As you know, we mould pool equipment for one of the big brands, and every autumn they reopen the price. They now want a corded robotic pool cleaner for private pools, sold under their name, 30,000 a year. I want the robot at 165 euros ex works, without cable and supply, and with something left to give away in the talks after that. It has to scrub floor and walls up to the waterline, drive at 12 m a minute or better, move at least 15 cubic metres of water an hour and catch dirt down to 0.15 mm. If it drops off a wall it should settle the right way up by itself.

Owners are often older, so keep it under 12 kg, let it drain as it's lifted, and let them empty the dirt from above, without tools and without turning it over. Some will haul it out by the cable anyway, full of water: allow a 170 N pull. It must fit the brand's carton, 500 by 500 mm and 520 high inside, ready to use. Water is 6 to 34 °C, chlorinated or salt, down to 5 m, IP68.

The poolside supply exists already: 28 V DC, 180 W, and its switch is the off switch. So does the cable: 18 m, floating, 13 mm across, with plus, minus and one signal core of 1.5 mm² each. We're injection moulders with a hand assembly line. We have no plastics welding, and the line wants as few screw sizes as you can manage. Metal parts and boards we buy in.

The designer's answer:

**What the water and the owner ask**

At 5 m the water presses with 0.5 bar. The supply gives 180 W / 28 V = 6.4 A. The worst structural load is the haul by the cable: 170 N, or the 10.5 kg machine with nearly 7 litres of water in it. The price aim pushes towards few sealed openings, few motors and parts that serve twice. I therefore draw front and rear, and left and right, as the same parts turned half round: one mould makes both lids, another both side plates.

**One dry box, three shafts**

Three separately sealed motors and a sealed board housing would need a lead exit at each motor and four entries at the board, besides the three shafts. One box needs three shaft passages, one cable socket and one lid, so it wins on price and on leaks.

The two gear motors lie back to back across the machine. Their 85 mm bodies leave a 61 mm well between them, and the upright pump motor hangs in it. Box and lid are moulded in PBT-GF30, which is stiff and takes up little water. The lid's O-ring is squeezed from 2.5 to 1.95 mm, or 22 %. At depth the water presses the lid shut with 88 × 250 mm × 0.05 N/mm² = 1,100 N, so 14 screws and four clips only have to keep the ring squeezed and carry a haul on the cable.

Each motor is screwed, inside the box, to an aluminium flange whose nose passes through the wall. The nose holds two shaft seals rated at 3 bar and 3,000 rpm, with grease between them. It also carries heat: a drive motor takes 1.4 A × 28 V = 39 W and gives 2.5 N m × 7.2 rad/s = 18 W, so 21 W must leave. The thinnest ring of the nose, 317 mm², passes that over 10 mm with a drop of 4 K. The step from its short exposed end into the water will be larger, and is to be tested.

**Tracks that also turn the brushes**

Wheels with geared brushes are the alternative. From the drive shaft to a brush axis is 191 mm. With 68 mm gears that takes two idlers at each corner, eight in all, plus the wheels. A track does it in one piece per side: it wraps both brush wheels, passes under two guide rollers and climbs over the drive pulley. Driving the sides separately steers the machine, so each brush roller is split in the middle.

The pulley runs at 69 rpm on a fitted pitch diameter of 61.5 mm, which gives 13.3 m/min. The track is TPU, 21 mm wide, moulded endless with 90 inner teeth, and stretched on by about 1 %.

Between the brush wheels the lower run would hang 5 mm above the floor, and its teeth would reach 15.5 mm up, where the centre brush's gear comes down to 15. An acetal skid on each side presses the run onto the floor and cures both: under the gear, teeth and skid shoe then end at most 13.2 mm up.

**The third brush without a fourth motor**

A centre brush sweeps between the two suction inlets. Its own motor would add a shaft passage and a driver. A gear on each pulley drives it instead, through a compound gear: 34/22 × 21/17 = 1.91, or 132 rpm. Its fingers reach 35 mm from an axis 34 mm above the floor, so they bend 1 mm on it.

**Torque at the pulley**

On a wall each side lifts half of about 7 N net weight (an estimate) and half of the drag. A cable swept sideways at 0.22 m/s drags about 7 N and the body 2.5 N. Together that is 17 N, or 0.26 N m a side. I allow 0.5 N m for leaves in a centre brush half, which is 0.95 N m at the pulley. That leaves half of the rated 2.5 N m for main brushes, grit and wet plain bearings.

The track's pull stays off the gearbox. The pulley runs on a bush over a chassis post, and the stainless coupling pin ends in a journal in the side plate. The brush wheels sit in open notches of the chassis, and the track's pull keeps them there.

**Moving the water**

The outlet points straight up, so that the jet presses the machine onto the surface. An axial impeller of 62 mm with a 46 mm pitch would move 22 m³/h at 2,800 rpm without slip; I expect about 17. Through the 60 mm outlet that is 1.7 m/s and 8 N of thrust.

A single dirt tray underneath is cheap, but the owner would have to turn over more than 10 kg. Two filter frames that lift out under two lids meet the need. Four panels of 0.1 mm mesh give about 0.15 m² between their ribs, so the water passes at 3 cm/s. A silicone flap on each inlet keeps the dirt in as the frame comes out. Two rubber valves in the floor are held shut by suction and drain the hull when it is lifted.

**A handle that floats**

The handle carries two hollow floats. Each displaces roughly 65 cm² × 145 mm = 0.94 litre and has a shell of about 0.2 kg, so it lifts about 7 N. A rigid handle would apply that lift some 420 mm from the surface and lever the machine off a wall. A swinging one applies it at the pivots, 203 mm out. If the machine tumbles, the handle meets the lids after 80 or 113 degrees, and the whole lever then works to right it. Without plastics welding, each float is a cup and a cap, solvent-cemented at a 5 mm lap.

**Materials and processes at 30,000 a year**

Moulding is our trade and pays at this volume. Most outside parts are ASA against the sun, and the chassis is ABS. Wheels and gears are acetal, running wet with about 0.4 mm of play. Track and brush covers are clear polycarbonate, so that trapped debris shows. The motor flanges are forged and then turned, since milling 90,000 from bar would waste metal and time. The centre brush cores have one constant section and are extruded.

**Cable and board**

At 6.4 A each core of the cable drops 0.21 Ω × 6.4 A = 1.3 V. The signal therefore runs as a 12 V LIN line, which bears that shift in ground. Two clamp halves grip the jacket above its plug, each passing 85 N into the box lid; the lid's screws and four at the feet of the box pass it on to the chassis. The bend guard snaps into an open slot, so a finished cable can be fitted or changed.

**Assembly and service**

The motor unit is built, closed and pressure-tested first. It drops into the chassis, and the cable is plugged and clamped. The upper body follows with its handle, then filters, lids and outlet cover. Pulleys, gears and brushes come next, then skids, tracks and guide rollers, and last the clear track covers and side plates. Four screws free a side plate and with it the track. Of 96 screws, 77 are one size, 3.9 × 13.

**Check against the brief**

One change named below is not yet in the model: it has no skirt round the hull's underside.

- Carton: met, 428 × 441 × 456 mm with blades straight and handle upright, in 500 × 500 × 520.
- Mass: met, 10.5 kg of 12.
- Speed: met, 13.3 m/min at rated speed, where 12 are asked.
- Scrubbing the floor: all brushes reach it and bend 1 mm; how well they clean is to be tested.
- Fine dirt: met by the mesh, 0.1 mm against 0.15; leakage past panels and flaps is to be tested.
- Power: met, by a limit in the processor. With all three motors at their current limits, 2 × 2.65 + 3.4 = 8.7 A, they could overdraw the supply, so the processor holds the sum to 6 A, which leaves 0.4 A for the board. At rated load, with the pump on a clogged filter, they ask for 5.6 A × 28 V = 157 W. The cable leaves 28 − 2 × 0.21 × 6 = 25.5 V, so 6 A brings them 153 W, and they then run slightly below rated load.
- Emptying from above without tools: met, with the handle upright or swung to the other side; lying on a lid, it keeps that lid shut.
- Flow: to be tested. The lids' seams have no gaskets, so some water bypasses the filters.
- Walls and waterline: missed by the sum for the jet, and to be tested. With the jet's 8 N alone, holding 7 N needs a friction of 0.9 and climbing against 17 N more than 2, so suction under the hull must help. Before release the hull must get a soft skirt round its underside to make that suction; the skirt's gap to the wall has to be worked out from the grip measured on wet tiles, and it may cost flow and hold back leaves. At the waterline, whatever rises out of the water adds weight.
- Righting and draining: to be tested.
- 5 m and IP68, and 6 to 34 °C: to be tested.
- 170 N on the cable: to be tested, for the clamp's grip.
- Salt water: to be tested on the three aluminium flanges. Their anodised noses stand in the water and are joined through the motors to stainless shafts, so a scratch could pit, and a pit under the O-ring would leak. Met by the four latch springs, which are wound from 316 like the screws and pins, since 304 would pit. The wire of 316 is somewhat weaker, so each spring has 11 working coils. Under a pressed handle button it is 14 mm shorter than when free and bears 70,000 × 0.6 × 14 × 1.16 / (π × 5.4² × 11) = 680 N/mm², where about 800 is allowed.
- Chlorine: to be tested on the acetal parts, which it attacks slowly.
- No welding, few screw sizes: met, with three sizes besides the main one.
- Cost: not costed, so the 165 euros stay open; bought parts, mouldings and hand assembly have to be added up before a price is offered. The shared moulds, single box, geared centre brush and forged flanges serve it.

The track has no cords. At the motor's peak of 4.8 N m it carries 156 N and will stretch noticeably; whether it then rides over the pulley's teeth is to be tested.

design.py (build123d, millimetres) builds the pieces and their assembly, and ends with product, the parts list, where each made piece names the folder of its shop programs. Its other words: bodies: what moves as one, the first standing still; joins: how the copies of a body hold; joints: a tree, each at 0 in the pose drawn; after: joints that move first; holds_by: the pair that keeps a setting, or hand, or load; stops: copies that meet at the end of a range; couples: gears, screws, belts and cables; rolls: how it runs on the floor; springs: their two ends; cables: drawn only; order: each copy with the way it comes from, and how far; show: about six seconds of the product at work; comes_out: pulls right out; along: threaded on before the wire is fixed; limbs: a latch, tab or flap that bends as part of its piece; yearly: how many are made in a year; spec: the ratings, loads, sizes and flows of such a product; turn: leaves its place by turning; drives: what moves each axis. Part 1 of 3:

FILE: design.py
"""Corded, tracked robotic pool cleaner with two filter lids, three brush lines and a buoyant handle. X is travel, Y across, Z up."""
import functools
import math

from build123d import *


# ---- Moulding and fastening
DRAFT, FINE, SHUT = 1.0, 0.6, 4  # degrees: usual, on deep or fitting walls, and at edges along which the mould's halves shut on each other
WALL = 3.0
CORNER, ROOT = WALL / 2, WALL / 4  # radii inside: between walls, and at the roots of ribs and bosses
PILOT, CLEAR, HEAD_ROOM, BOSS = 3.1, 4.4, 8.6, 7.8  # for 3.9 thread-forming screws
SEAM = 0.6  # gap between covers

# ---- Axes
STAND = 4  # the tracks hold the cleaner this much above the level from which its heights are given
BRUSH_X, BRUSH_Z = 171, 38
PULLEY_Z = 124
ROLLER_X, ROLLER_Z = 64, 113.5
MODULE, BACKLASH = 2, 0.4
PULLEY_TEETH, IN_TEETH, OUT_TEETH, BRUSH_TEETH = 34, 22, 21, 17  # the centre brush turns 1.9 times as fast as the pulley
COMPOUND_Z = PULLEY_Z - MODULE * (PULLEY_TEETH + IN_TEETH) / 2
CENTRE_Z = COMPOUND_Z - MODULE * (OUT_TEETH + BRUSH_TEETH) / 2
HINGE_X, HINGE_Z, HINGE_Y, HINGE_PIN = 146, 88, 108, 5
LATCH_X, LATCH_Z = 78, 229
HANDLE_X, HANDLE_Z, HANDLE_LEAN = 37, 199, -2.7
SEATS = ((33, HANDLE_X), (13, 13))  # on each side of the middle; the outer ones are long, for the diagonal setting

# ---- Tracks and wheels
TRACK_Y0, TRACK_Y1 = 167, 188
WHEEL_R, BELT, LUG, TOOTH = 29.5, 2.5, 5, 3  # the teeth are higher than the belt's play between pulley and guide roller
GROOVES, ROLLER_R = 18, 25  # 90 teeth of the fitted track have the wheels' pitch, 10.7
FLANGE_R, NECK_R, RIM = 35, 21.5, 4.8
WHEEL_CORNER = 1.2  # inside the wheels, whose walls are thinner
STRETCH = 1  # the track lies this far inside each wheel, so it is 1.2 % short and stretched on, to about 30 N
SKID_X, SKID_R, SKID_Y, SKID_WALL = 105, 60, 179, 2.6
SKID_Z = LUG + BELT + TOOTH - STAND + 0.1
GEAR_Y0, GEAR_Y1, GEAR_Y2, GEAR_GAP = 158, 165.5, 173.5, 1.5  # gears that pass each other stand further apart than their end play, 0.8
STUB_BEARING_D = 14
POST_D, PULLEY_POST_D, GEAR_POST_D, BUSH_D = 20, 19, 12, 23
RUN = 0.4  # play of wet plain bearings, on the diameter

# ---- Brushes
TUBE_Y0, TUBE_Y1, TUBE_R, TUBE_BORE_R, TUBE_CATCH, TUBE_LEAD = 7, 151, 23, 20.5, 12, 0.5
SKIN_R, BLADE_R, FIN_R, BLADES, BLADE_PARTS, FINS = 25, 43, 39, 12, 6, 10  # the blades bend 1 mm on the floor
STUD_D, STUD_X, STUD_PLACES = 3.4, 7.5, (34, 64, 94, 124)
CORE_Y1, CORE_R, SQUARE, STRIPS, FINGERS = 137, 13, 13, 4, 10
STRIP_R = CENTRE_Z + STAND + 1  # the centre brush's fingers bend 1 mm on the floor
JOURNAL_D, AXLE_D, AXLE_LENGTH, EAR_PITCH, SQUARE_PLAY = 18, 6, 30, 20, 0.13

# ---- Chassis
FLOOR_Z, RAIL_Z = 13, 116
TUB_X, TUB_Y, MOUNT_X = 115, 155, 123
CHANNEL_X, CHANNEL_Y, CHANNEL_Z, SHELF_Z = 36, 137.5, CENTRE_Z + STRIP_R + 0.7, 42
SEAT_X, SEAT_Y = 22, 143  # bosses that carry the motor unit above and the centre brush below
RAIL_SCREWS = [(118.5, y) for y in (HINGE_Y + 7, 137)]
GUARD_SCREW = (100, 54)
INLET_Y, INLET_LENGTH, INLET_WIDTH, INLET_TOP = 55, 131, 26, 34
DRAIN_X, DRAIN_Y, DRAIN_D = 78, -80, 68
CENTRE_SEAT_Z = 55.5
BRACE_X, BRACE_Y, BRACE_TOP = 10, 140, 160  # two ribs behind each pulley post, which take the track's pull down to the channel

# ---- Side plates and clear covers
PLATE_Y0, PLATE_Y1, LOBE_Y = 191.5, 203, 198
PLATE_SCREW = (128, 39)
PLATE_EDGE = [(202, 11, 23), (202, 63, 26), (34.5, 86, 26), (33, 157, 32.5)]
PLATE_FACE = [(183, 15, 10), (183, 41, 14), (18, 63, 36), (13, 135, 11)]
LOBE = [(20, 66), (79, 66), (79, 140.5, 16), (20, 104)]
PLATE_SLOTS = (-105, -35, 35, 105)
HOOD_R, ROLLER_HOOD_R, HOOD_FOOT_X, HOOD_FOOT_Z, COVER_Y = 42.7, 29.7, 99, 89, 189.3
GUARD_R, GUARD_Y = 47, 160

# ---- Shell: half profiles (x, z) from the middle of the deck to the lip, at the places y across
SIDE_Y, CREASE_Y, DECK_X, DECK_Y = 160, 130, 43, 56
CROWN = [(0, 252), (43, 251), (66, 248.5), (88, 243.5), (115, 227.5), (140, 200.5), (164.5, 167), (188, 132.5)]
FLANK = {CREASE_Y: [(0, 241), (43, 240), (66, 238.3), (88, 233), (112, 218), (135, 193), (157, 162), (178, 129)],
         142: [(0, 225), (43, 223.5), (60, 221), (78, 214), (99, 199), (120, 177), (140, 148), (159, 120)],
         152: [(0, 202), (40, 200), (55, 196), (70, 189), (88, 176), (107, 157), (125, 133), (142, 110)],
         SIDE_Y: [(0, 170), (35, 169), (52, 166), (66, 161), (82, 152), (98, 138), (113, 121), (126, 102)]}
RECESS, RECESS_Y = (5, 5, 5, 5, 4.5, 3.6, 2, 0.3), 45  # the sunk panel down the middle of each lid
LIP, LID_WALL, LAP = 5.5, 3, 3.6
LID_SEAM = [(DECK_X + SEAM, 275), (DECK_X + SEAM, 239), (51.8, 222, 20), (54, 195), (55, 159.5, 8), (85, 157, 25), (110, 131, 80), (128, 103)]
LID_TIP = [(122, 89, 20), (125, 76, 10), (131, 69.5, 3)]
LID_UNDER = [(151, 87.5), (168, 102), (205, 125)]
CELL_ROWS, CELL_PITCH = ((93.5, 12), (102, 11), (110.5, 12)), 21
WINDOW_X0, WINDOW_X1, WINDOW_Y, DIP_Z = 53, 84, 28, 236.8
HOLDER_SCREW, HOLDER_X, HOLDER_FLOOR, LATCH_PIN = (41, 222), 92, 214.5, 65
SPRING_X, SPRING_FITTED, SPRING_FREE, SPRING_D, SPRING_WIRE = 68, 16, 24, 6, 0.6
CATCH_X, CATCH_Z, LATCH_HOOK_Y, LATCH_STOP_Y = 37, 221, (16, 23), (6, 10)
CAP_SCREW_X, HOOK_Z = 136.5, HINGE_Z - HINGE_PIN / 2 - 0.2
RAIL_X0, RAIL_X1, RAIL_TOP, LAND_Y = 110.5, 130, RAIL_Z + 11, 147  # the upper body's rails, and where the laps under the lids end in a land
CABLE_Y, CABLE_D, GLAND_Z, GLAND_WALL, DECK_SCREW_Y = -63.5, 13, 249.2, 3.8, 57
DUCT_R, SCOOP_Z, TONGUE_X, TONGUE_Z = 30, 230, (27, 35), 243.4
SLOT_R, SLOT_RIBS, BARB_X, BARB_Z = 8.8, (23.5, 28.5, 33.5, 38.5, 43), 21, 175
COMB_Y0, COMB_Y1, TRAY_SCREW, TRAY_Z0, TRAY_Z1, TRAY_RIM, TRAY_WALL = 143, 145.8, (28, 129), 169.6, 222.2, 155.8, 1.6
BUTTON_X, BUTTON_Z, BUTTON_FLOOR, BUTTON_TRAVEL, BUTTON_SPRING_Y = 16, 231, 212.5, 6, 154

# ---- Filters
FILTER_X, FILTER_Y, FILTER_Z0, FILTER_Z1 = 82, 136, 24, 202
FILTER_FOOT, FILTER_HEAD, PANEL, PANEL_LIP, PANEL_RIB = 20.5, 9.5, 4, 5.2, 8
COLLAR, COLLAR_Z, FLAP, FLAP_HINGE_X, FLAP_STUDS = 2.4, 43, 2.4, -5.5, [(-10.4, y) for y in (-54, -18, 18, 54)]
CLIP_Y, CLIP_SCREW_Y, CLIP_LEAF = 80, 40, 1.8
PANEL_TABS = (-105, -35, 35, 105)
FILTER_SLOPE = math.degrees(math.atan2(FILTER_FOOT - FILTER_HEAD, FILTER_Z1 - FILTER_Z0))

# ---- Motor unit
BOX_X, BOX_Y, BOX_Z0, BOX_Z1, BOX_LID = 43, 124, 70, 176, 4
BOX_FLANGE_X, BOX_FLANGE_Y = 54.5, 135.5
BOX_SCREWS = [(s * 50.3, y) for s in (1, -1) for y in (-104, -52, 0, 52, 104)] + [(x, s * 131.3) for s in (1, -1) for x in (-34.5, 34.5)]
BOX_CLIP_Y, CLIP_SEAT, CLIP_CATCH = 26, 53, 51
CORD, CORD_X, CORD_Y, CORD_GROOVE = 2.5, 43.8, 124.8, 1.95
MOTOR_D, MOTOR_LENGTH, MOTOR_BOLT, MOTOR_PILOT = 52, 85, 15, 16
PUMP_D, PUMP_LENGTH, SHAFT_D, FLAT, SHAFT_END_Y = 60, 76, 8, 3, 150.5
MOUNT_SIDE, MOUNT_THICK, MOUNT_LENGTH, MOUNT_SEAT_Y = 46, 4.5, 23, 120  # the flange that carries each motor
NOSE_D, NOSE_PITCH, NOSE_WALL, NOSE_NUT, NOSE_NUT_HEIGHT, NOSE_GROOVE = 32, 1.5, 6, 41, 7, 3.8  # lock nut M32 x 1.5, O-ring 31 x 2.5
LEAD_IN, LEAD_R, LAND_LEAD, SEAT_LEAD = 18, 2, 2, 1.6  # the O-ring's lead-ins (ISO 3601-2): degrees, the radius of their edges, and their lengths on nose and seat
MOTOR_Y, PUMP_Z = MOUNT_SEAT_Y - MOUNT_THICK, BOX_Z1 - MOUNT_THICK
SEAL_D, SEAL_W = 22, 6  # shaft seal 8 x 22 x 6
SEAL_SEAT = MOUNT_LENGTH - 2 * SEAL_W - 0.5
MOUNT_CORNER, MOUNT_DRAFT, PILOT_BORE, MOTOR_HOLE, MOTOR_SINK = 8, 3, MOTOR_PILOT + 0.06, 4.5, 9.4  # for ISO 10642 M4
RING_LAND_Z = MOUNT_THICK + NOSE_WALL - SEAT_LEAD
RELIEF_Z, RELIEF_W, RELIEF_D = RING_LAND_Z + LAND_LEAD, 2.3, NOSE_D - 2.2
NOSE_LEAD = (NOSE_D - RELIEF_D) / 2 / math.tan(math.radians(LEAD_IN))
CLAMP_LEG_X, CLAMP_Z, CLAMP_HALF, CLAMP_SCREW_Y = 24, 225, 7, 13
PIN_HEX, PIN_D, PIN_END_Y = 11, 13.2, 198.5
IMPELLER_Z, IMPELLER_D, IMPELLER_BLADES = 201, 62, 4
LEG_X, LEG_Y, LEG_Z, SHROUD_Z0, SHROUD_Z1 = 26, 33, 190, 198, 224
BOARD_X, BOARD_Y, BOARD_Z, BOARD_THICK, BOARD_CORNER, BOARD_HOLE_D = 72, 170, 80, 1.6, 3, 3.2
BOX_FLOOR, SINK_X, SINK_Y, SINK_THICK, GAP_PAD = BOX_Z0 + 3.5, 25, 98, 4, 25
BOARD_HOLES = [(x, y) for x in (-31, 31) for y in (-79, 0, 79)]
PLUGS = {"supply": (-29.5, -23), "near drive": (29.5, -23), "pump": (-29.5, 23), "far drive": (29.5, 23)}  # in the open well between the gear motors
DRIVER_REACH = (29.5, 35)  # from a motor's driver to its plug
DRIVERS = {name: (x - s * DRIVER_REACH[0], y - s * DRIVER_REACH[1]) for name, (x, y) in PLUGS.items() if name != "supply" for s in [math.copysign(1, x)]}

# ---- Handle, measured from its pivot axis
ARM_Y, ARM_SPLAY, ARM_X, ARM_SCREW_Z = 186, 0.07, 18, 160  # the seam between bar and arm cover, and how it leans outward
CRADLE_Y, CRADLE_SPLAY = 30, 0.17  # the cradle's inner end, at the height of the pivot, and its lean
CRADLE = [(0, 166), (17, 168, 6), (72, 222, 21), (55, 248.5, 3), (0, 258)]
CRADLE_ROOM = [(0, 169.2), (15.8, 170.9, 4), (68.2, 222.4, 18), (54, 243.4, 3.2), (50, 243), (51.2, 275)]
FLOAT_BODY = [(14, 174.5, 8), (65.5, 224, 14), (38, 249, 42), (0, 253.5, 100)]
FLOAT_CAP = [(12.5, 178, 9), (62, 226, 13), (38, 249, 42), (0, 253.5, 100)]
FLOAT_NOTCH = [(24, 225, 6), (49, 244), (49, 275)]
FLOAT_MARKS, FLOAT_SEAM, FLOAT_WALL, FLOAT_LAP = (-9, 13), -17, 3, 5
GRIP = [(0, 166.8, 40), (17, 168.5, 12), (17, 201.5, 12), (0, 203.5, 40)]
GRIP_PITCH, GRIP_GROOVES = 3, 17
PIVOT_D, PIVOT_HEX, PIVOT_Y, STUB_D = 17, 9.5, 167, 12


# ---- Features. Corners are (a, b) or (a, b, radius) across an axis: (y, z) for "x", (x, z) for "y", (x, y) for "z".
def tan(degrees):
    return math.tan(math.radians(degrees))


def polar(r, degrees):
    return r * math.cos(math.radians(degrees)), r * math.sin(math.radians(degrees))


def spot(axis, a, b, h, lean=0):
    return Vector(*{"x": (h, a, b), "y": (a, h + lean * b, b), "z": (a, b, h)}[axis])


def rect(a0, a1, b0, b1, r=0):
    return [(a0, b0, r), (a1, b0, r), (a1, b1, r), (a0, b1, r)]


def centred(a, b, r=0):
    return rect(-a, a, -b, b, r)


def both(half):
    """An outline from its right half."""
    return half + [(-c[0], *c[1:]) for c in half[::-1] if c[0]]


def hexagon(flats, r=0):
    return [(*polar(flats / math.sqrt(3), 60 * k), r) for k in range(6)]


def strokes(corners, inset):
    """The lines (start, end) and arcs (start, middle, end, centre) of an outline that is moved inward by inset."""
    points, bends = [complex(*c[:2]) for c in corners], []
    hand = math.copysign(1, sum((p.conjugate() * q).imag for p, q in zip(points, points[1:] + points[:1])))
    for k, corner in enumerate(corners):
        u, v = points[k] - points[k - 1], points[(k + 1) % len(points)] - points[k]
        u, v = u / abs(u), v / abs(v)
        turn, way = math.atan2((v / u).imag, (v / u).real), 1j * (u + v) / abs(u + v)
        p = points[k] + hand * way * inset / math.cos(turn / 2)
        if len(corner) < 3 or not corner[2]:
            bends.append((p,))
            continue
        side = math.copysign(1, turn)
        r = max(corner[2] - hand * side * inset, 0.2)
        centre, back = p + side * way * r / math.cos(turn / 2), r * math.tan(abs(turn) / 2)
        bends.append((p - u * back, centre - side * way * r, p + v * back, centre))
    return [s for a, b in zip(bends, bends[1:] + bends[:1]) for s in ([a, (a[2], b[0])] if len(a) > 1 else [(a[0], b[0])])]


def lofted(axis, levels, lean=0):
    """A solid through levels (place on the axis, corners, inset), straight from each to the next."""
    rings = [[[spot(axis, p.real, p.imag, h, lean) for p in s] for s in strokes(corners, inset)] for h, corners, inset in levels]
    edge = lambda s: Edge.make_three_point_arc(*s[:3]) if len(s) > 2 else Edge.make_line(*s)
    faces, along = [Face(Wire([edge(s) for s in ring])) for ring in (rings[0], rings[-1])], spot(axis, 0, 0, 1)
    for s, t in (pair for lower, upper in zip(rings, rings[1:]) for pair in zip(lower, upper)):
        if len(s) == 2 and abs((s[1] - s[0]).cross(t[0] - s[0]).normalized().dot(t[1] - s[0])) < 1e-7:
            faces.append(Face(Wire.make_polygon([s[0], s[1], t[1], t[0]])))
        elif len(s) > 2 and not lean and (t[3] - s[3]).cross(along).length + (s[0] - s[3]).cross(t[0] - t[3]).length + (s[2] - s[3]).cross(t[2] - t[3]).length < 1e-7:
            faces.append(Face.revolve(Edge.make_line(s[0], t[0]), 2 * (s[0] - s[3]).get_angle(s[1] - s[3]), Axis(s[3], (s[0] - s[3]).cross(s[1] - s[3]))))
        else:
            faces.append(Face.make_surface_from_curves(edge(s), edge(t)))
    return Solid(Shell(faces)).fix()


def pad(axis, corners, h0, h1, draft=DRAFT, inset=0, lean=0):
    """An extrusion that narrows from h0 to h1 by its draft; a negative draft widens it."""
    return lofted(axis, [(h0, corners, inset), (h1, corners, inset + abs(h1 - h0) * tan(draft))], lean)


def peg(axis, at, d, h0, h1, draft=DRAFT):
    plane = Plane(spot(axis, *at, h0), z_dir=spot(axis, 0, 0, h1 - h0))
    return Solid.make_cone(d / 2, d / 2 - abs(h1 - h0) * tan(draft), abs(h1 - h0), plane) if draft else Solid.make_cylinder(d / 2, abs(h1 - h0), plane)


def bore(axis, at, d, h0, h1):
    return peg(axis, at, d, h0, h1, 0)


def pilot(axis, at, mouth, end):
    """The cored hole for a thread-forming screw."""
    return peg(axis, at, PILOT + 0.1, mouth, end, FINE)


def block(x0, x1, y0, y1, z0, z1):
    return Solid.make_box(x1 - x0, y1 - y0, z1 - z0, Plane((x0, y0, z0)))


def turned(profile, axis="z", at=(0, 0)):
    """A revolve of (radius, place on the axis) corners."""
    solid = Solid.revolve(Face(Wire.make_polygon([(r, 0, h) for r, h in profile])), 360, Axis.Z)
    return solid.moved(Location(Plane(spot(axis, *at, 0), z_dir=spot(axis, 0, 0, 1))))


def ring_of(count, *solids, start=0):
    return [s.rotate(Axis.Z, start + 360 * k / count) for k in range(count) for s in solids]


def sides(*solids):
    return [*solids, *(s.mirror(Plane.XZ) for s in solids)]


def ends(*solids):
    return [*solids, *(s.mirror(Plane.YZ) for s in solids)]


def quarters(*solids):
    return sides(*ends(*solids))


def one(shape):
    """What a boolean leaves, as one shape."""
    return Compound(list(shape)) if isinstance(shape, list) else shape


def common(a, b):
    return Compound(one(a.intersect(b)).solids())


def less(a, *others):
    return one(a.cut(*others))


def joined(a, *others):
    return one(a.fuse(*others))


def grow(*solids):
    add([s for shape in solids for s in shape.solids()])


def cut(*solids):
    add([s for shape in solids for s in shape.solids()], mode=Mode.SUBTRACT)


def sharp(shape, where=lambda p: True, inside=True):
    """The edges in which a shape's faces meet in a sharp inside (or outside) corner, and whose middles pass the test where."""
    met, found = {}, []
    for face in shape.faces():
        for edge in face.edges():
            if edge not in met:
                met[edge] = face.normal_at(edge @ 0.5), edge % 0.5
            elif where(edge @ 0.5) and met[edge][0].cross(face.normal_at(edge @ 0.5)).dot(met[edge][1]) * (1 if inside else -1) < -0.6:
                found.append(edge)
    return found


def eased(solid, radius, where=lambda p: True, inside=False):
    """A solid with its sharp outside (or inside) corners rounded."""
    return solid.solid().fillet(radius, sharp(solid.solid(), where, inside))


def gear(teeth, h0, h1, first):
    """An involute spur gear of 20 degrees with a tooth at the angle first."""
    pitch = MODULE * teeth / 2
    base, root, tip = pitch * math.cos(math.radians(20)), pitch - 1.25 * MODULE, pitch + MODULE
    involute = lambda r: math.tan(a := math.acos(min(base / r, 1))) - a
    half = lambda r: math.degrees((math.pi * MODULE - BACKLASH) / (4 * pitch) + involute(pitch) - involute(r))
    radii, edges = (root, (root + pitch) / 2, pitch, (pitch + tip) / 2, tip), []
    for k in range(teeth):
        mid = first + 360 * k / teeth
        up, down = ([Vector(*polar(r, mid + s * half(r)), h0) for r in radii] for s in (-1, 1))
        edges += [Edge.make_spline(up), Edge.make_line(up[-1], down[-1]), Edge.make_spline(down[::-1]),
                  Edge.make_line(down[0], Vector(*polar(root, mid + 360 / teeth - half(root)), h0))]
    return Solid.extrude(Face(Wire(edges)), (0, 0, h1 - h0))


# ---- The shell's form, from which upper body, outlet cover and lids are cut
def shell_section(y, depth, sunk):
    """The outline at y, depth under the skin; sunk: through the lid's sunk panel."""
    across, flank = abs(y), abs(y) > CREASE_Y
    half = FLANK.get(across) or [tuple(a + (b - a) * (across / CREASE_Y) ** 2 for a, b in zip(p, q)) for p, q in zip(CROWN, FLANK[CREASE_Y])]
    inward, sideways = (0.52, 0.88) if flank else (1, 0.55) if across == CREASE_Y else (1, 0)
    y, points = y - math.copysign(depth * sideways, y), []
    for k, (x, z) in enumerate(half):
        before, after = half[k - 1] if k else (-half[1][0], half[1][1]), half[min(k + 1, len(half) - 1)]
        points.append(Vector(x, y, z) + Vector(after[1] - before[1], 0, before[0] - after[0]).normalized() * (depth * inward + RECESS[k] * sunk))
    lip = points[-1] + Vector(LIP + (2.5 if flank and across < SIDE_Y else -1.5 * flank) - 0.2 * depth, 0, -4.5)
    corners = [points[-1], lip, Vector(lip.X, y, 50 - depth)]
    flip = lambda p: Vector(-p.X, p.Y, p.Z)
    arch = [flip(p) for p in points[:0:-1]] + points
    rim = corners + [flip(p) for p in corners[::-1]]
    steps = [-235, -197, -158, -121, -90, -67, -43, 0, 43, 67, 90, 121, 158, 197, 235]
    return Wire([Edge.make_spline(arch, parameters=steps), *(Edge.make_line(a, b) for a, b in zip(rim, rim[1:]))])


@functools.cache
def shell(depth=0.0, panel=False):
    flank = [(y, 0) for y in FLANK]
    outer = [[(RECESS_Y, 1), (DECK_Y, 0)], [(DECK_Y, 0), (95, 0), (CREASE_Y, 0)], flank] if panel else [flank]
    middle = [(-RECESS_Y, 1), (0, 1), (RECESS_Y, 1)] if panel else [(-CREASE_Y, 0), (0, 0), (CREASE_Y, 0)]
    bands = [middle, *outer, *([(-y, sunk) for y, sunk in band] for band in outer)]
    faces = [f for band in bands for f in Solid.make_loft([shell_section(y, depth, sunk) for y, sunk in band]).faces() if f.bounding_box().size.Y > 1]
    return Solid(Shell(faces + [Face(shell_section(y, depth, 0)) for y in (-SIDE_Y, SIDE_Y)])).fix()


def lid_space(gap):
    """All that lies beyond the seam of the front lid, and gap more."""
    return pad("y", LID_SEAM + [(131, 96), (131, 40), (230, 40), (230, 275)], -180, 180, 0, -gap)


def lid_outline():
    return pad("y", LID_SEAM + LID_TIP + LID_UNDER + [(LID_UNDER[-1][0], 275)], -180, 180, 0)


def lid_window(z0, z1):
    return pad("z", [(WINDOW_X0, -WINDOW_Y, 2), (WINDOW_X1, -WINDOW_Y, 8), (WINDOW_X1, WINDOW_Y, 8), (WINDOW_X0, WINDOW_Y, 2)], z0, z1, -FINE)


def lid_dip(under=0.0):
    """The finger way between the deck's scoop and the latch."""
    return pad("x", both([(19, DIP_Z), (38, 250), (38, 270)]), DECK_X - 2, 105 if under else WINDOW_X0 + 2, -FINE, -under)


@functools.cache
def make_lid():
    shelf = [(205, 122.4), (132, 121.4), (132, 119.4), (189, 118.6, 0.6)]  # shuts the filter bay above the chassis rail
    lattice = pad("y", [(x + 2, z - 3) for x, z in LID_UNDER] + shelf + [(166.2, 104.6), (143, 84.8)], -170, 170, 0)
    notches = sides(pad("x", rect(HINGE_Y - 7, HINGE_Y + 7, 70, 101), 175, 125, -FINE))
    ribs = sides(*[pad("x", rect(y - 1.8, y + 1.8, 82, 104), 172, HINGE_X - 4.5, FINE) for y in (HINGE_Y - 8.3, HINGE_Y + 8.3)])
    bosses = sides(peg("x", HOLDER_SCREW, BOSS, HOLDER_X, 125, -DRAFT),
                   pad("x", rect(LATCH_PIN / 2 + 0.3, LATCH_PIN / 2 + 2.9, LATCH_Z - 0.4, 255), 110, LATCH_X - 4, FINE))  # with ribs that keep the pin in
    lip = less(pad("y", [(134, 121.3), (127, 121.2), (127, RAIL_Z + WALL + 0.6), (134, RAIL_Z + WALL + 0.5)], -143.5, 143.5, 0),
               *sides(pad("x", rect(HINGE_Y - 2.3, HINGE_Y + 2.3, 110, 130), 132, 120, -DRAFT)))
    with BuildPart() as lid:
        add(common(shell(0, True), lid_outline()))
        cut(less(shell(LID_WALL, True), joined(less(lattice, *notches), *ribs), *bosses, lid_dip(2.4)))
        cut(lid_dip(), lid_window(228, 260))
        for row, (z, count) in enumerate(CELL_ROWS):  # slanted drain cells under the lip
            for y in (CELL_PITCH * (k - (count - 1) / 2) for k in range(count)):
                if row == 2 or abs(y) < HINGE_Y - 20:
                    cell = [(y - 12, z - 3, 1), (y + 6, z - 3, 2), (y + 12, z + 3, 1), (y - 6, z + 3, 2)]
                    cut(common(pad("x", cell, 195, 136, -FINE, 0.3), block(130, 200, -125, 125, 80, 120)))
        fillet(sharp(lid.part, lambda p: abs(abs(p.Y) - CREASE_Y) < LID_WALL and p.Z > HANDLE_Z - 10 and p.X > HOLDER_X), 2 * CORNER)  # inside the creases
        fillet(sharp(lid.part, lambda p: abs(p.Y) < 1 and 121 < p.Z < 123 and p.X > 185 or abs(abs(p.Y) - LATCH_PIN / 2) < 3 and LATCH_X < p.X < HOLDER_X), ROOT)  # at the shelf and the pin's ribs
        grow(lip, *sides(bore("y", (HINGE_X, HINGE_Z), HINGE_PIN, HINGE_Y - 8, HINGE_Y + 8)))
        cut(*sides(pilot("x", HOLDER_SCREW, HOLDER_X - 1, HOLDER_X + 13)))
        for low, high in ((121, 123), (118, 120)):  # where the shelf's faces meet the flanks
            fillet(sharp(lid.part, lambda p: abs(p.Y) > 135 and low < p.Z < high and 140 < p.X < 155), 1)
        fillet(sharp(lid.part, lambda p: abs(abs(p.Y) - HINGE_Y) < 14 and 93 < p.Z < 96 and 152 < p.X < 156), ROOT)  # at the hinge's ribs
    return eased(lid.part, CORNER, lambda p: abs(p.Y) > 130 and p.X > 140 and p.Z < 112, inside=True)  # between the drain cells' back and the flanks


def latch_form(under, corner=0.0):
    """The dished paddle of a lid latch, or what lies under its skin by so much. The dish's ramp lies ahead of the pin, so the finger that draws the lid open keeps the latch pressed."""
    plan = [(WINDOW_X0 + 0.3, -27.6, 2 + 1.6 * corner), (WINDOW_X1 - 0.4, -27.6, 7.6), (WINDOW_X1 - 0.4, 27.6, 7.6), (WINDOW_X0 + 0.3, 27.6, 2 + 1.6 * corner)]
    dish = lofted("z", [(232.7 - under, rect(40, 59.5, -21, 21, 3), -under / 2), (246, rect(40, 75.5, -26, 26, 4), -1.1 * under)])
    top = pad("y", [(30, 210), (95, 210), (95, 236.8 - under), (30, 246.5 - under)], -40, 40, 0)
    paddle = common(pad("z", plan, 223.5 - 7 * bool(under), 246, inset=under), top)
    return less(eased(paddle, corner, lambda p: p.Z > 220) if corner else paddle, dish)


def make_lid_latch():
    floor, x, z = HOLDER_FLOOR + SPRING_FITTED, CATCH_X, CATCH_Z
    hook = [(x - 0.5, z - 0.8), (x - 0.6, z + 2.3), (x - 1.4, z + 2.3), (x - 5.4, z - 3), (x - 5.3, z - 3.5), (55.45, z - 3.5),
            (55.58, z + 3), (53.4, z + 3), (53.15, z - 0.8, 1.1)]  # its lead-in meets the catch's ramp at 53 degrees
    cove = [(55, 228), (55.65, 228), (55.7, 230.55, 1.3), (58.5, 230.55), (58.5, 231.5), (55, 231.5)]  # between the front wall and the dish
    with BuildPart() as latch:
        add(latch_form(0))
        cut(less(latch_form(2.2, 1.1), pad("y", cove, -22.1, 22.1, 0)))
        cut(pad("y", [(WINDOW_X0, 232), (WINDOW_X0 + 2.2, 245), (45, 245)], -30, 30, 0))
        grow(*sides(pad("y", hook, *LATCH_HOOK_Y, 0), block(50.5, 54.5, *LATCH_STOP_Y, floor + 0.6, DIP_Z - 2.55)))  # hooks, and rest stops under the lid
        grow(common(joined(*[pad("z", centred(a, b), 242, floor, FINE).translate((SPRING_X, 0, 0)) for a, b in ((4, 1), (1, 4))]), latch_form(1)),
             *[pad("z", centred(a, b), floor + 0.5, floor - 2.5, 3).translate((SPRING_X, 0, 0)) for a, b in ((2.1, 0.85), (0.85, 2.1))])  # the spring's seat
        cut(bore("y", (LATCH_X, LATCH_Z), 3.25, -30, 30))
    return latch.part


def make_latch_holder():
    """Carries the latch's pin and spring under the lid"""
    y, z = HOLDER_SCREW
    with BuildPart() as holder:
        add(pad("z", rect(WINDOW_X0 + 1, HOLDER_X, -31.2, 31.2), HOLDER_FLOOR - 2.4, z + 10.6, FINE))
        cut(pad("z", rect(WINDOW_X0 - 5, HOLDER_X - 2.8, -28.1, 28.1), HOLDER_FLOOR, z + 12, -FINE))
        grow(*sides(pad("z", rect(HOLDER_X - 3, HOLDER_X, 30, y + 5), HOLDER_FLOOR - 2.4, z + 5, FINE)))
        fillet(sharp(holder.part), 1.2)
        cut(pad("y", [(WINDOW_X0 - 1, 218), (LATCH_X - 7, z + 11), (WINDOW_X0 - 1, z + 11)], -40, 40, 0))
        grow(peg("z", (SPRING_X, 0), SPRING_D - 1.6, HOLDER_FLOOR - 0.5, HOLDER_FLOOR + 2.5, 5))
        cut(bore("y", (LATCH_X, LATCH_Z), 2.96, -33, 33), *sides(bore("x", HOLDER_SCREW, CLEAR, HOLDER_X - 4, HOLDER_X + 1)))
    return holder.part


def make_hinge_cap():
    """Shuts a lid's pin into its hook"""
    seat = HOOK_Z
    front = HINGE_X + HINGE_PIN / 2 + 0.2
    with BuildPart() as cap:
        add(pad("z", rect(CAP_SCREW_X - 5, front + 2.4, -5.5, 5.5, 1.5), seat - 2.5, HINGE_Z + 2.5))
        cut(pad("z", rect(CAP_SCREW_X - 8, front, -8, 8), seat, HINGE_Z + 4, -DRAFT), bore("z", (CAP_SCREW_X, 0), CLEAR, seat - 3, seat + 1))
    return cap.part


def hood(inset, y0, y1, draft=DRAFT, edge=0.0):
    """The three-lobed hump over pulley and guide rollers, with a bevelled outer edge."""
    lean = (y1 - edge - y0) * tan(draft)
    lobe = lambda r, at: turned([(0, y0), (r - inset, y0), (r - inset - lean, y1 - edge), *([(r - inset - lean - 0.7 * edge, y1)] if edge else []), (0, y1)], "y", at)
    base = both([(ROLLER_X + ROLLER_HOOD_R - 0.2, 60), (ROLLER_X + ROLLER_HOOD_R - 0.2, ROLLER_Z + 2), (ROLLER_X, ROLLER_Z + 12)])
    levels = [(y0, base, inset), (y1 - edge, base, inset + lean), *([(y1, base, inset + lean + 0.7 * edge)] if edge else [])]
    return joined(lofted("y", levels), lobe(HOOD_R, (0, PULLEY_Z)), *ends(lobe(ROLLER_HOOD_R, (ROLLER_X, ROLLER_Z))))


def body_wedge():
    """The draft on the inside of the upper body's side walls."""
    return pad("x", both([(157.6, 40), (155.4, 250), (0, 300)]), -250, 250, 0)


def boss_room():
    """The room behind a handle slot and under its button."""
    room = joined(pad("y", both([(48.8, 150), (47.9, 222.5, 6)]), 120, 158, 0), pad("z", rect(-18.8, 18.8, 120, 155), 200, BUTTON_Z - 2.5))
    ledge = pad("z", rect(-60, 60, 153.6, 170), 210, 240, -SHUT)
    return less(common(room, body_wedge()), ledge)


def deck_opening():
    return less(pad("z", centred(60, DECK_Y), 215, 270, 0), bore("z", (0, CABLE_Y), 33, 200, 280))


def button_notch(z0):
    return pad("z", rect(-BUTTON_X - 0.4, BUTTON_X + 0.4, 142.6, 170), z0, 260, -FINE)


def spring_shelf(z0, z1, draft):
    """The shelf under a handle latch's spring."""
    return pad("z", rect(-6.5, 6.5, 150.2, 155), z0, z1, draft)


def filter_opening():
    """What a lid uncovers."""
    return pad("z", rect(DECK_X + 9.6, 240, -144.9, 144.9), 100, 275, -FINE)


def under_arch(depth, y):
    """All that lies under the shell's section at y, from some way inboard of it to some way outboard."""
    return Solid.extrude(shell(depth).intersect(Plane.XZ.offset(-y)).faces()[0].translate((0, -8, 0)), (0, 12, 0))


def lap_land():
    """What is taken off the edge of the lap under a lid's flank, so that it ends in a land."""
    return less(block(DECK_X + 9.6, RAIL_X1 + 5, LAND_Y - 6, LAND_Y + 1, RAIL_Z + WALL + 1, 275), under_arch(LAP, LAND_Y))


def rail_back(z):
    """The point at the height z of the leaning face that a rail and its cheeks turn to the filter."""
    return RAIL_X0 + (RAIL_TOP - z) * tan(SHUT), z


def rail_front(z):
    """The same of the face that they turn outward, which runs on as the back of the hinge hooks."""
    return RAIL_X1 + (RAIL_Z - z) * tan(SHUT), z


HOOK_UNDER = [rail_front(RAIL_Z), rail_front(HOOK_Z), (HINGE_X - 2.95, HOOK_Z), (HINGE_X - 2.55, HINGE_Z + 2.7), (HINGE_X + 3, HINGE_Z + 2.7)]


def body_rail():
    """A rail that stands on the chassis, with the cheeks that join it to the sides of the upper body, under the lid"""
    section = [rail_back(RAIL_Z), rail_front(RAIL_Z), rail_front(RAIL_Z + WALL), (113.2, RAIL_Z + WALL, 1.2), (113, RAIL_TOP), rail_back(RAIL_TOP)]
    outline = pad("y", [rail_back(RAIL_Z), rail_front(RAIL_Z), rail_front(200), rail_back(200)], 140, 150, 0)
    cheek = common(common(pad("x", [(144, RAIL_Z), (146.6, RAIL_Z), (147.6, 200), (145, 200)], 100, 135, 0), outline), shell(LAP + 1))
    crotch = less(common(common(block(100, 135, 145.5, LAND_Y + 1.5, RAIL_Z + WALL, 200), outline), shell(LAP + 1)), under_arch(LAP + 2.4, LAND_Y + 1))  # blunts the wedge between cheek and lap
    return [pad("y", section, -145, 145, 0), *sides(cheek, crotch)]


@functools.cache
def make_upper_body():
    step = shell(LAP + 2.4)
    outside = [less(space, shell(LAP)) for space in ends(lid_space(SEAM))]
    inside = [less(space, step) for space in ends(lid_space(SEAM + WALL))]
    seat = HOOK_Z
    hook = [(RAIL_X1 - 2, RAIL_Z + 1), *HOOK_UNDER, (HINGE_X + 2.9, HINGE_Z + 5.2), (HINGE_X - 6.3, HINGE_Z + 5.2),
            (HINGE_X - 6.5, seat + WALL), (135, seat + WALL), (RAIL_X1 + WALL, RAIL_Z + 1), (RAIL_X1 - 2, RAIL_Z + 2.8)]
    heel = [(RAIL_X1 - 4, RAIL_Z), rail_front(92), (RAIL_X1 + 1, RAIL_Z + 1), (RAIL_X1 - 4, RAIL_Z + 1)]  # two ribs carry each hook under the rail
    web = [(112, RAIL_Z + 1), (RAIL_X1 + 1, RAIL_Z + 1), (133.5, seat + 2), (HINGE_X - 4, seat + 2), (HINGE_X - 4, HINGE_Z + 4),
           (HINGE_X + 2.8, HINGE_Z + 4), (HINGE_X + 2.7, HINGE_Z + 7), (138, RAIL_Z), (131, RAIL_Z + 2.8), (126, RAIL_Z + 10.8), (112, RAIL_Z + 10.8)]  # stiffens each hinge hook
    with BuildPart() as body:
        add(less(shell(), *outside))
        grow(*sides(pad("y", both([(50.4, 150), (50.4, 225, 9)]), SIDE_Y, 125, -FINE),  # boss round the handle slot
                    pad("y", both([(48.5, 209.6), (48.5, 224.6, 8)]), SIDE_Y - 5, SIDE_Y + 1.5),
                    pad("z", rect(-21.5, 21.5, 128, SIDE_Y + 1.4), 220, BUTTON_Z, 3)))
        cut(less(common(shell(WALL), body_wedge()), *inside, *sides(block(-49, 49, 150, 170, 210, 240))), *sides(boss_room()))
        cut(*ends(filter_opening(), pad("y", [(RAIL_X1, 40), rail_front(RAIL_Z), rail_front(275), (240, 275), (240, 40)], -170, 170, 0),
                  common(lid_space(SEAM), block(0, 240, -170, 170, 40, RAIL_Z)), bore("y", (HINGE_X, HINGE_Z), 50, -170, 170)))
        cut(block(-240, 240, -170, 170, 30, 68), block(-HOOD_FOOT_X - 0.7, HOOD_FOOT_X + 0.7, -170, 170, 60, HOOD_FOOT_Z + 2.7),
            *sides(hood(-0.7, 152, 165, -DRAFT)), deck_opening(), *ends(common(body_wedge(), block(120, 140, -170, 170, 60, 78))))
        grow(*ends(*body_rail()))
        cut(*quarters(lap_land()))
        grow(*quarters(common(pad("y", hook, HINGE_Y - 7, HINGE_Y + 7, 0), pad("z", rect(100, 160, HINGE_Y - 5.7, HINGE_Y + 5.7), seat, 125, FINE)),
                       *[common(pad("y", heel, y - 2, y + 2, 0), pad("z", rect(100, 160, y - 1, y + 1), RAIL_Z + 1, seat, FINE)) for y in (HINGE_Y - 4.3, HINGE_Y + 4.3)],
                       peg("z", (CAP_SCREW_X, HINGE_Y), BOSS, seat, seat + 14),
                       common(pad("y", web, HINGE_Y - 3, HINGE_Y + 3, 0), pad("z", rect(100, 160, HINGE_Y - 2, HINGE_Y + 2), seat, 130, FINE)),
                       common(peg("z", TRAY_SCREW, BOSS + 0.4, 240, TRAY_Z1 - 0.1), shell(WALL / 2))))
        cut(*ends(pad("y", [(109, RAIL_Z - 1), (113.2, RAIL_Z - 1), (109, RAIL_Z + 8)], -143.8, 143.8, 0)))  # leads a rising filter past the rail
        grow(less(peg("z", (0, DECK_SCREW_Y), 26, 248, 237, 3), block(-20, 20, 30, DECK_Y, 245.5, 260)), peg("z", (0, DECK_SCREW_Y), BOSS, 238, 229),
             *ends(block(17.5, 25, -DECK_Y - 5, -DECK_Y + 5, 244.2, 246.9)), peg("z", (0, CABLE_Y), 28, GLAND_Z - 1, GLAND_Z - GLAND_WALL))
        cut(peg("z", (0, DECK_SCREW_Y), 20.4, 240, 260, -DRAFT), pilot("z", (0, DECK_SCREW_Y), 241, 228),
            bore("z", (0, CABLE_Y), 20.3, 230, 260), bore("z", (0, CABLE_Y), 33.4, GLAND_Z, 260),
            pad("z", both([(9, CABLE_Y), (10.5, CABLE_Y + 20)]), 230, 260, 0),  # the bend guard snaps in from the outlet's opening, on the finished cable
            *quarters(*[bore("z", at, CLEAR, RAIL_Z - 1, RAIL_Z + 4) for at in RAIL_SCREWS],
                      pilot("z", (CAP_SCREW_X, HINGE_Y), seat - 1, seat + 12), pilot("z", TRAY_SCREW, TRAY_Z1 - 1, 236)))
        grow(*sides(spring_shelf(210, BUTTON_FLOOR, 0)))
        pockets = [(20.3, BUTTON_FLOOR), (46.3, BUTTON_FLOOR), (46.3, 222.4, 6), (20.3, 222.4)]
        ribs = [pad("y", rect(x - 0.75, x + 0.75, 205, 230), 156, 165) for x in SLOT_RIBS[:-1]]
        cut(*sides(button_notch(BUTTON_FLOOR), pad("y", rect(-HANDLE_X - SLOT_R, HANDLE_X + SLOT_R, HANDLE_Z - SLOT_R, HANDLE_Z + SLOT_R, SLOT_R - 0.1), 154, 165, -FINE),
                   *ends(less(pad("y", pockets, 156, 163, -DRAFT), *ribs), block(BARB_X - 1.8, BARB_X + 1.3, 150, 165, BARB_Z - 2, BARB_Z + 2),
                         block(BARB_X, BARB_X + 2.6, SIDE_Y - 1.8, 165, BARB_Z - 2, BARB_Z + 2))))
        grow(*sides(peg("z", (0, BUTTON_SPRING_Y), SPRING_D - 1.6, 212, 214.5, 5)))
    return body.part


def scoop(out=0.0):
    """The finger scoop before a lid latch."""
    return lofted("z", [(SCOOP_Z - out, [(37, -22, 4), (70, -26), (70, 26), (37, 22, 4)], -out / 2), (254, [(27.5, -48, 14), (70, -72), (70, 72), (27.5, 48, 14)], -out)])


def grille_dome(down=0.0):
    return Solid.make_sphere(130 - down, Plane((0, 0, 254.5 - 130)))


@functools.cache
def make_outlet_cover():
    plan = less(joined(block(-DECK_X, DECK_X, -DECK_Y + 0.4, DECK_Y - 0.4, 215, 270), bore("z", (0, DECK_SCREW_Y), 19.8, 215, 270)), bore("z", (0, CABLE_Y), 33.8, 200, 280))
    bars = [turned([(r - 0.85, 245), (r + 0.85, 245), (r + 0.7, 256), (r - 0.7, 256)]) for r in (18.5, 25)]
    spoke = lambda r0, r1: pad("z", rect(r0, r1, -0.85, 0.85), 245, 256, FINE)
    catch = [(CATCH_X - 1, CATCH_Z), (CATCH_X + 0.9, CATCH_Z), (DECK_X - 0.2, SCOOP_Z - 2.7), (DECK_X - 0.15, SCOOP_Z), (CATCH_X - 1, SCOOP_Z)]  # ramped ribs for the lid latches
    with BuildPart() as cover:
        add(less(common(shell(), plan), *ends(scoop())))
        cut(less(shell(2.5), *ends(scoop(2.5))))
        grow(peg("z", (0, 0), 2 * DUCT_R + 5.2, 250.5, SHROUD_Z1 + 0.6), peg("z", (0, DECK_SCREW_Y), 13.4, 248, 240))
        fillet(sharp(cover.part, lambda p: abs(p.X) < 8 and DUCT_R < abs(p.Y) < DECK_Y + 9 and 246 < p.Z < 250), ROOT)
        cut(turned([(0, SHROUD_Z1), (DUCT_R + 0.1, SHROUD_Z1), (DUCT_R - 0.3, 245), (DUCT_R, 260), (0, 260)]))
        grow(common(joined(turned([(4.8, 245), (7.2, 245), (7, 256), (0, 256), (0, 251.8), (4.6, 251.8)]),
                           *bars, *ring_of(8, spoke(6, 18.5)), *ring_of(8, spoke(18.5, 25), start=22.5),
                           *ring_of(8, spoke(25, DUCT_R + 0.6))), grille_dome()))
        grow(*quarters(*[common(pad("y", catch, y - 2, y + 2, 0), pad("z", rect(CATCH_X, 50, y - 1.2, y + 1.2), SCOOP_Z - 1, CATCH_Z, FINE))
                         for y in (LATCH_HOOK_Y[0] + 1.2, LATCH_HOOK_Y[1] - 1.4)]))
        upstand = common(common(pad("z", rect(40.3, DECK_X - 0.05, -55, 55), SCOOP_Z - 1, 255, FINE), scoop(1)), shell(1.5, True))
        grow(*ends(less(upstand, lid_dip(1.2).translate((-3, 0, 0)))))  # shut the scoops off from the pump's suction
        grow(*ends(pad("z", rect(*TONGUE_X, -DECK_Y + 0.45, -DECK_Y + 3), 248, TONGUE_Z),
                   block(TONGUE_X[0] + 0.1, TONGUE_X[1] - 0.1, -DECK_Y - 4, -DECK_Y + 2, TONGUE_Z, TONGUE_Z + 2.3)))  # hook under the deck
        cut(peg("z", (0, DECK_SCREW_Y), HEAD_ROOM, 242.8, 260, -DRAFT), bore("z", (0, DECK_SCREW_Y), CLEAR, 238, 244))
    return cover.part


# ---- Chassis
INLET = rect(FILTER_X - INLET_WIDTH / 2, FILTER_X + INLET_WIDTH / 2, INLET_Y - INLET_LENGTH / 2, INLET_Y + INLET_LENGTH / 2, 5)


def inlet(grown, z0, z1):
    return pad("z", INLET, z0, z1, inset=-grown)


def tunnel(wall, z0, end):
    """The centre brush's channel with the shelves at its ends, or what lies outside it by a wall."""
    return joined(pad("z", centred(CHANNEL_X + wall, CHANNEL_Y + wall), z0, CHANNEL_Z + wall), pad("z", centred(CHANNEL_X + wall, end), z0, SHELF_Z + wall)).clean()

@functools.cache
def chassis_room():
    floor = FLOOR_Z + WALL
    hump = eased(tunnel(WALL, FLOOR_Z - 1, SIDE_Y), CORNER + WALL, lambda p: p.Z > floor + 20 and abs(p.Y) < TUB_Y)
    room = eased(less(pad("z", centred(TUB_X - 3.5, TUB_Y - 3.7, 2), floor, 180, -FINE), hump, *ring_of(2, inlet(3.5, floor - 1, FILTER_Z0))), CORNER, lambda p: p.Z < RAIL_Z)
    ridge = lofted("z", [(z, INLET, inset) for z, inset in ((floor, 0), (INLET_TOP - 4, 0.25), (INLET_TOP, 1.5))])
    guide = common(pad("z", rect(FILTER_X - 1.9, FILTER_X + 1.9, FILTER_Y + 0.6, 158), floor - 1, 120, FINE), pad("x", [(130, 0), (130, 78), (158, 120), (158, 0)], 70, 95, 0))  # of a filter, with a ramp
    rest = pad("z", rect(FILTER_X - 22, FILTER_X + 22, -129.2, -126.8), floor - 1, FILTER_Z0)
    brace = common(pad("z", rect(BRACE_X - 1.9, BRACE_X + 1.9, BOX_Y, SIDE_Y), SHELF_Z, BRACE_TOP, FINE),
                   pad("x", [(BRACE_Y - 15, SHELF_Z), (BRACE_Y - 0.5, 90), (BRACE_Y, PULLEY_Z), (158, BRACE_TOP), (158, SHELF_Z)], 0, SEAT_X, 0))
    room = eased(less(room, *ring_of(2, ridge, rest), *quarters(guide, brace)), ROOT, lambda p: p.Z < BRACE_TOP)
    return less(room, *quarters(peg("z", (SEAT_X, SEAT_Y), BOSS + 0.6, SHELF_Z, BOX_Z0), pad("z", rect(SEAT_X - 3.3, SEAT_X + 3.3, CHANNEL_Y - 4, SEAT_Y), SHELF_Z, CHANNEL_Z + 2)))


@functools.cache
def make_chassis():
    wall = [(TUB_X - 1, FLOOR_Z), (TUB_X - 1, RAIL_Z), (101, RAIL_Z), (97, 134, 15), (79, 149, 20), (42, 149), (30, 169, 25)]
    ear = [(TUB_X - 2, FLOOR_Z), (MOUNT_X, FLOOR_Z), (163, FLOOR_Z + 0.8, 1), (163, 50), (174, 50), (174, 64.5, 3), (TUB_X - 2, 66)]
    band = less(common(pad("y", both(wall), TUB_Y - 1, TUB_Y + 3, 0), body_wedge().translate((0, -0.3, 0))), hood(-0.8, TUB_Y, 165, -DRAFT), block(-120, 120, TUB_Y, 165, 0, HOOD_FOOT_Z + 3.5))
    with BuildPart() as chassis:
        add(block(-TUB_X, TUB_X, -TUB_Y, TUB_Y, FLOOR_Z, RAIL_Z))
        grow(*quarters(common(pad("y", ear, 150, TUB_Y, 0), pad("z", [(110, 151.2), (180, 152.1), (180, 160), (110, 160)], 0, 80, 0))))  # ears that seat the brush wheels
        grow(*ends(pad("y", [(TUB_X - 1, RAIL_Z - 3.2), (124, RAIL_Z - 2.8), (124, RAIL_Z), (TUB_X - 1, RAIL_Z)], -143, 143, 0),
                   pad("y", [(TUB_X - 1, FLOOR_Z), (MOUNT_X - 1, FLOOR_Z), (MOUNT_X - 1, FLOOR_Z + 2.6), (TUB_X - 1, FLOOR_Z + 2.9)], -152, 152, 0)))
        fillet(sharp(chassis.part, lambda p: abs(p.Y) < 1 or abs(p.Y) < TUB_Y - 3 and FLOOR_Z + 1 < p.Z < BRUSH_Z + 10), CORNER)
        grow(*ends(pad("x", both([(40, 82), (122, 100), (122, 102.3), (40, 84.3)]), TUB_X - 1, MOUNT_X),
                   *[pad("x", rect(at - 1.1, at + 1.1, max(83, 74.5 + 0.22 * abs(at)), RAIL_Z - 1), TUB_X - 1, MOUNT_X - 0.5) for at in (-88, -60, -30, 0, 30, 60, 88)]))
        fillet(sharp(chassis.part, lambda p: COMPOUND_Z < p.Z < RAIL_Z - 2 and abs(p.Y) < 130 and abs(p.X) < MOUNT_X - 1), ROOT)
        grow(*ends(*[peg("x", (0, BRUSH_Z + s * EAR_PITCH), BOSS + 0.4, TUB_X - 1, MOUNT_X) for s in (1, -1)],
                   *sides(peg("x", GUARD_SCREW, BOSS + 0.4, TUB_X - 1, MOUNT_X), *[pad("x", rect(y - 4, y + 4, RAIL_Z - 13, RAIL_Z - 1), TUB_X - 1, x + 3.9) for x, y in RAIL_SCREWS])))
        fillet(sharp(chassis.part, lambda p: (BRUSH_Z < p.Z < 60 or RAIL_Z - 12 < p.Z < RAIL_Z - 4) and abs(p.Y) < 142 and abs(p.X) < TUB_X + 0.1), ROOT)
        grow(*sides(pad("y", both(wall), BRACE_Y - 1, TUB_Y, 0), band))  # the band shuts the gap to the upper body
        grow(*quarters(common(peg("y", (BRUSH_X, BRUSH_Z), 2 * NECK_R + 6, TUB_Y - 1, TUB_Y + 1.9), pad("y", ear, TUB_Y - 1, TUB_Y + 2, 0)),  # the ears' collars
                       common(pad("x", rect(141, TUB_Y, RAIL_Z - 3, RAIL_Z), TUB_X - 1, 130, FINE),
                              pad("z", [(TUB_X - 1, 140), (130, 140), (130, 148), (TUB_X - 1, 153.7)], RAIL_Z - 4, RAIL_Z, 0))))  # shut the corners under the lids
        grow(*sides(peg("y", (0, PULLEY_Z), PULLEY_POST_D + 0.2, TUB_Y - 1, 176, FINE), peg("y", (0, COMPOUND_Z), GEAR_POST_D + 0.2, TUB_Y - 1, GEAR_Y2 + 1.5, FINE),
                    peg("y", (0, COMPOUND_Z), GEAR_POST_D + 3, TUB_Y - 1, GEAR_Y0 - 0.4),
                    *ends(less(peg("y", (ROLLER_X, ROLLER_Z), POST_D, TUB_Y - 1, COVER_Y, FINE), peg("y", (ROLLER_X, ROLLER_Z), 14.2, TUB_Y, 195, -FINE)),
                          peg("y", (ROLLER_X, ROLLER_Z), BOSS, TUB_Y - 1, 167), peg("y", PLATE_SCREW, 9.2, TUB_Y - 1, 190, FINE))))
        fillet([e for e in sharp(chassis.part, lambda p: abs(abs(p.Y) - TUB_Y) < 0.01) if e.is_closed], ROOT)  # the posts' roots
        cut(chassis_room())
        cut(less(eased(tunnel(0, FLOOR_Z - 1, TUB_Y - 3), CORNER, lambda p: p.Z > FLOOR_Z), *ends(peg("z", (EAR_PITCH, 0), BOSS + 0.4, CHANNEL_Z + 1, CENTRE_SEAT_Z))),
            pad("z", centred(12.6, 160), FLOOR_Z - 1, SHELF_Z))
        cut(*ring_of(2, inlet(-2.4, FLOOR_Z, INLET_TOP + 1), eased(inlet(0.9, FLOOR_Z - 1, FILTER_Z0 - WALL), CORNER, lambda p: p.Z > FLOOR_Z), bore("z", (DRAIN_X, DRAIN_Y), 5, 10, 20),
                     *[peg("z", (DRAIN_X + a, DRAIN_Y + b), 16, 12, 17) for a, b in (polar(20, 60 * k) for k in range(6))]))
        cut(*quarters(bore("y", (BRUSH_X, BRUSH_Z), 2 * NECK_R + RUN, 145, 160), block(BRUSH_X, 190, 145, 160, 20, BRUSH_Z + NECK_R + RUN / 2),
                      pilot("z", (SEAT_X, SEAT_Y), SHELF_Z - 1, SHELF_Z + 13), pilot("z", (SEAT_X, SEAT_Y), BOX_Z0 + 1, BOX_Z0 - 13),
                      *[pilot("z", at, RAIL_Z + 1, RAIL_Z - 14) for at in RAIL_SCREWS],
                      pilot("x", GUARD_SCREW, MOUNT_X + 1, 108), pilot("y", (ROLLER_X, ROLLER_Z), 168, TUB_Y - 0.5), pilot("y", PLATE_SCREW, 191, TUB_Y + 1)),
            *sides(peg("y", (0, PULLEY_Z), PIN_D + 0.5, 150, 180, -FINE), eased(peg("y", (0, COMPOUND_Z), 6.8, TUB_Y, 180, -FINE), ROOT)),
            *ends(pilot("z", (EAR_PITCH, 0), CENTRE_SEAT_Z - 1, BOX_Z0), *[pilot("x", (0, BRUSH_Z + s * EAR_PITCH), MOUNT_X + 1, 108) for s in (1, -1)]))
    return chassis.part


def plate_form(under):
    """The side plate's outside, or what lies under it by so much."""
    edge, face, y0 = both(PLATE_EDGE), both(PLATE_FACE), PLATE_Y0 - bool(under)
    bell = lofted("y", [(y0, edge, under), (195 - 0.3 * under, edge, under + 0.25), (198.2 - 0.8 * under, edge, 2.6 + 0.6 * under), (PLATE_Y1 - under, face, 0.3 * under)])
    lobe = lofted("y", [(y0, LOBE, under), (194.3 - 0.5 * under, LOBE, under + 0.2), (LOBE_Y - under, LOBE, 6.5 + 0.3 * under)])
    return joined(bell, *ends(lobe))


def drain_slots():
    return [pad("y", rect(x - 5.3, x + 5.3, 14, 15.6), 196, 205, -SHUT) for x in PLATE_SLOTS]


@functools.cache
def make_side_plate():
    roller = (ROLLER_X, ROLLER_Z)
    stubs = [peg("y", (0, PULLEY_Z), 15.4, 202, 187.1), peg("y", (0, COMPOUND_Z), 15, 202, GEAR_Y2 + 1.5), peg("y", (0, CENTRE_Z), 18, 202, GEAR_Y1 + GEAR_GAP + 3.2),
             *ends(peg("y", (BRUSH_X, BRUSH_Z), STUB_BEARING_D, 202, TRACK_Y0 + 2, FINE))]
    with BuildPart() as plate:
        add(plate_form(0))
        cut(less(eased(plate_form(WALL), CORNER, lambda p: abs(p.X) < 1 and p.Y > LOBE_Y and p.Z < CENTRE_Z - 10), *stubs, *ends(peg("y", roller, 13.4, 202, 167, FINE), peg("y", PLATE_SCREW, 13.4, 202, 190))))
        grow(*[common(s, block(-220, 220, 160, PLATE_Y0 + 1, 0, 170)) for s in (*stubs, *ends(peg("y", roller, 13.4, 202, 167, FINE), peg("y", PLATE_SCREW, 13.4, 202, 190)))])
        cut(peg("y", (0, PULLEY_Z), 11.1, 186, 200), peg("y", (0, COMPOUND_Z), 10.6, 170, 200), peg("y", (0, CENTRE_Z), 13.6, 168, 200),
            *ends(peg("y", (BRUSH_X, BRUSH_Z), STUB_BEARING_D - 4.6, TRACK_Y0 + 1, 199.5, FINE), peg("y", roller, HEAD_ROOM - 0.4, 170, 205, -FINE), bore("y", roller, CLEAR, 165, 171),
                  peg("y", PLATE_SCREW, HEAD_ROOM, 193, 205, -DRAFT), bore("y", PLATE_SCREW, CLEAR, 188, 194),
                  turned([(0, LOBE_Y - 1), (4.3, LOBE_Y - 1), (6, LOBE_Y + 0.7), (0, LOBE_Y + 0.7)], "y", roller),
                  turned([(0, PLATE_Y1 - 1), (4.4, PLATE_Y1 - 1), (6, PLATE_Y1 + 0.6), (0, PLATE_Y1 + 0.6)], "y", PLATE_SCREW)))
        fillet(sharp(plate.part, lambda p: p.Z > 20 and abs(p.Y - PLATE_Y1 + WALL) < 0.6), ROOT)
        cut(*drain_slots())
    return plate.part


@functools.cache
def make_drive_cover():
    foot = ROLLER_X + ROLLER_HOOD_R
    ledge = [(TUB_Y + 0.3, HOOD_FOOT_Z + 0.4), (COVER_Y, HOOD_FOOT_Z), (COVER_Y, HOOD_FOOT_Z + 2), (TUB_Y + 0.3, HOOD_FOOT_Z + 2.4)]
    with BuildPart() as cover:
        add(hood(0, TUB_Y + 0.3, PLATE_Y0, edge=3.6))
        cut(hood(2, TUB_Y - 0.7, COVER_Y, edge=2.4), block(-120, 120, 150, COVER_Y, 50, HOOD_FOOT_Z), block(-120, 120, 150, 200, 50, 78))
        grow(*ends(pad("x", ledge, foot - 2.4, HOOD_FOOT_X, 0), block(foot - 6, HOOD_FOOT_X, COVER_Y, PLATE_Y0, 78, HOOD_FOOT_Z + 2)))
        cut(bore("y", (0, PULLEY_Z), 15.8, 185, 195), *ends(bore("y", (ROLLER_X, ROLLER_Z), 13.6, 185, 195)))
    return cover.part


def guard_arc(r, a0, a1):
    return [Vector(BRUSH_X + x, 0, BRUSH_Z + z) for x, z in (polar(r, a) for a in (a0, (a0 + a1) / 2, a1))]


def guard_band(a0, a1, y):
    outer, inner = guard_arc(GUARD_R, a0, a1), guard_arc(GUARD_R - 2, a0, a1)
    wire = Wire([Edge.make_three_point_arc(*outer), Edge.make_line(outer[2], inner[2]), Edge.make_three_point_arc(*inner[::-1]), Edge.make_line(inner[0], outer[0])])
    return Solid.extrude(Face(wire).translate((0, -y, 0)), (0, 2 * y, 0))


@functools.cache
def make_brush_guard():
    cheek = [(149.8, 78.6), (155.5, 70.6), (168, 74.2), (183, 73.6), (185, 81), (171, 85.4, 40)]
    with BuildPart() as guard:
        add(guard_band(72, 117, GUARD_Y))
        grow(guard_band(110, 152, 124), pad("y", [(MOUNT_X, 48), (MOUNT_X + 2.45, 48), (MOUNT_X + 2.6, 59.5), (131.2, 59.2), (130.6, 61.8), (MOUNT_X + 0.15, 62)], -124, 124, 0))
        fillet(sharp(guard.part, lambda p: p.X < MOUNT_X + 12 and abs(p.Y) < 1), 1)
        grow(pad("y", [(184, 79.6), (186.5, 79.6), (186.7, 81.6), (186.5, 84.6, 1), (183.9, 84.6, 1), (183.7, 81.6)], -GUARD_Y, GUARD_Y, 0))  # bead along the free edge
        grow(*sides(common(pad("y", cheek, GUARD_Y - 3, GUARD_Y + 1, 0), pad("x", [(GUARD_Y - 2.4, 86), (GUARD_Y - 2.1, 68), (GUARD_Y - 0.3, 68), (GUARD_Y, 86)], 140, 200, 0))))
        cut(*sides(bore("x", GUARD_SCREW, CLEAR, MOUNT_X - 1, MOUNT_X + 4)), pad("z", rect(115, 134, -6, 6), 40, 75))
    return guard.part


# ---- Track drive. Turning pieces are drawn along z, which becomes the cleaner's y; their own y points down.
PITCH_R, BACK_R = WHEEL_R + BELT / 2 - STRETCH, ROLLER_R + LUG + BELT / 2 - STRETCH
TRACK_WHEELS = [(0, PULLEY_Z, PITCH_R), (-ROLLER_X, ROLLER_Z, -BACK_R), (-BRUSH_X, BRUSH_Z, PITCH_R),
                *[(x, SKID_Z + SKID_R, SKID_R + TOOTH + BELT / 2 + 0.05) for x in (-SKID_X, SKID_X)], (BRUSH_X, BRUSH_Z, PITCH_R), (ROLLER_X, ROLLER_Z, -BACK_R)]
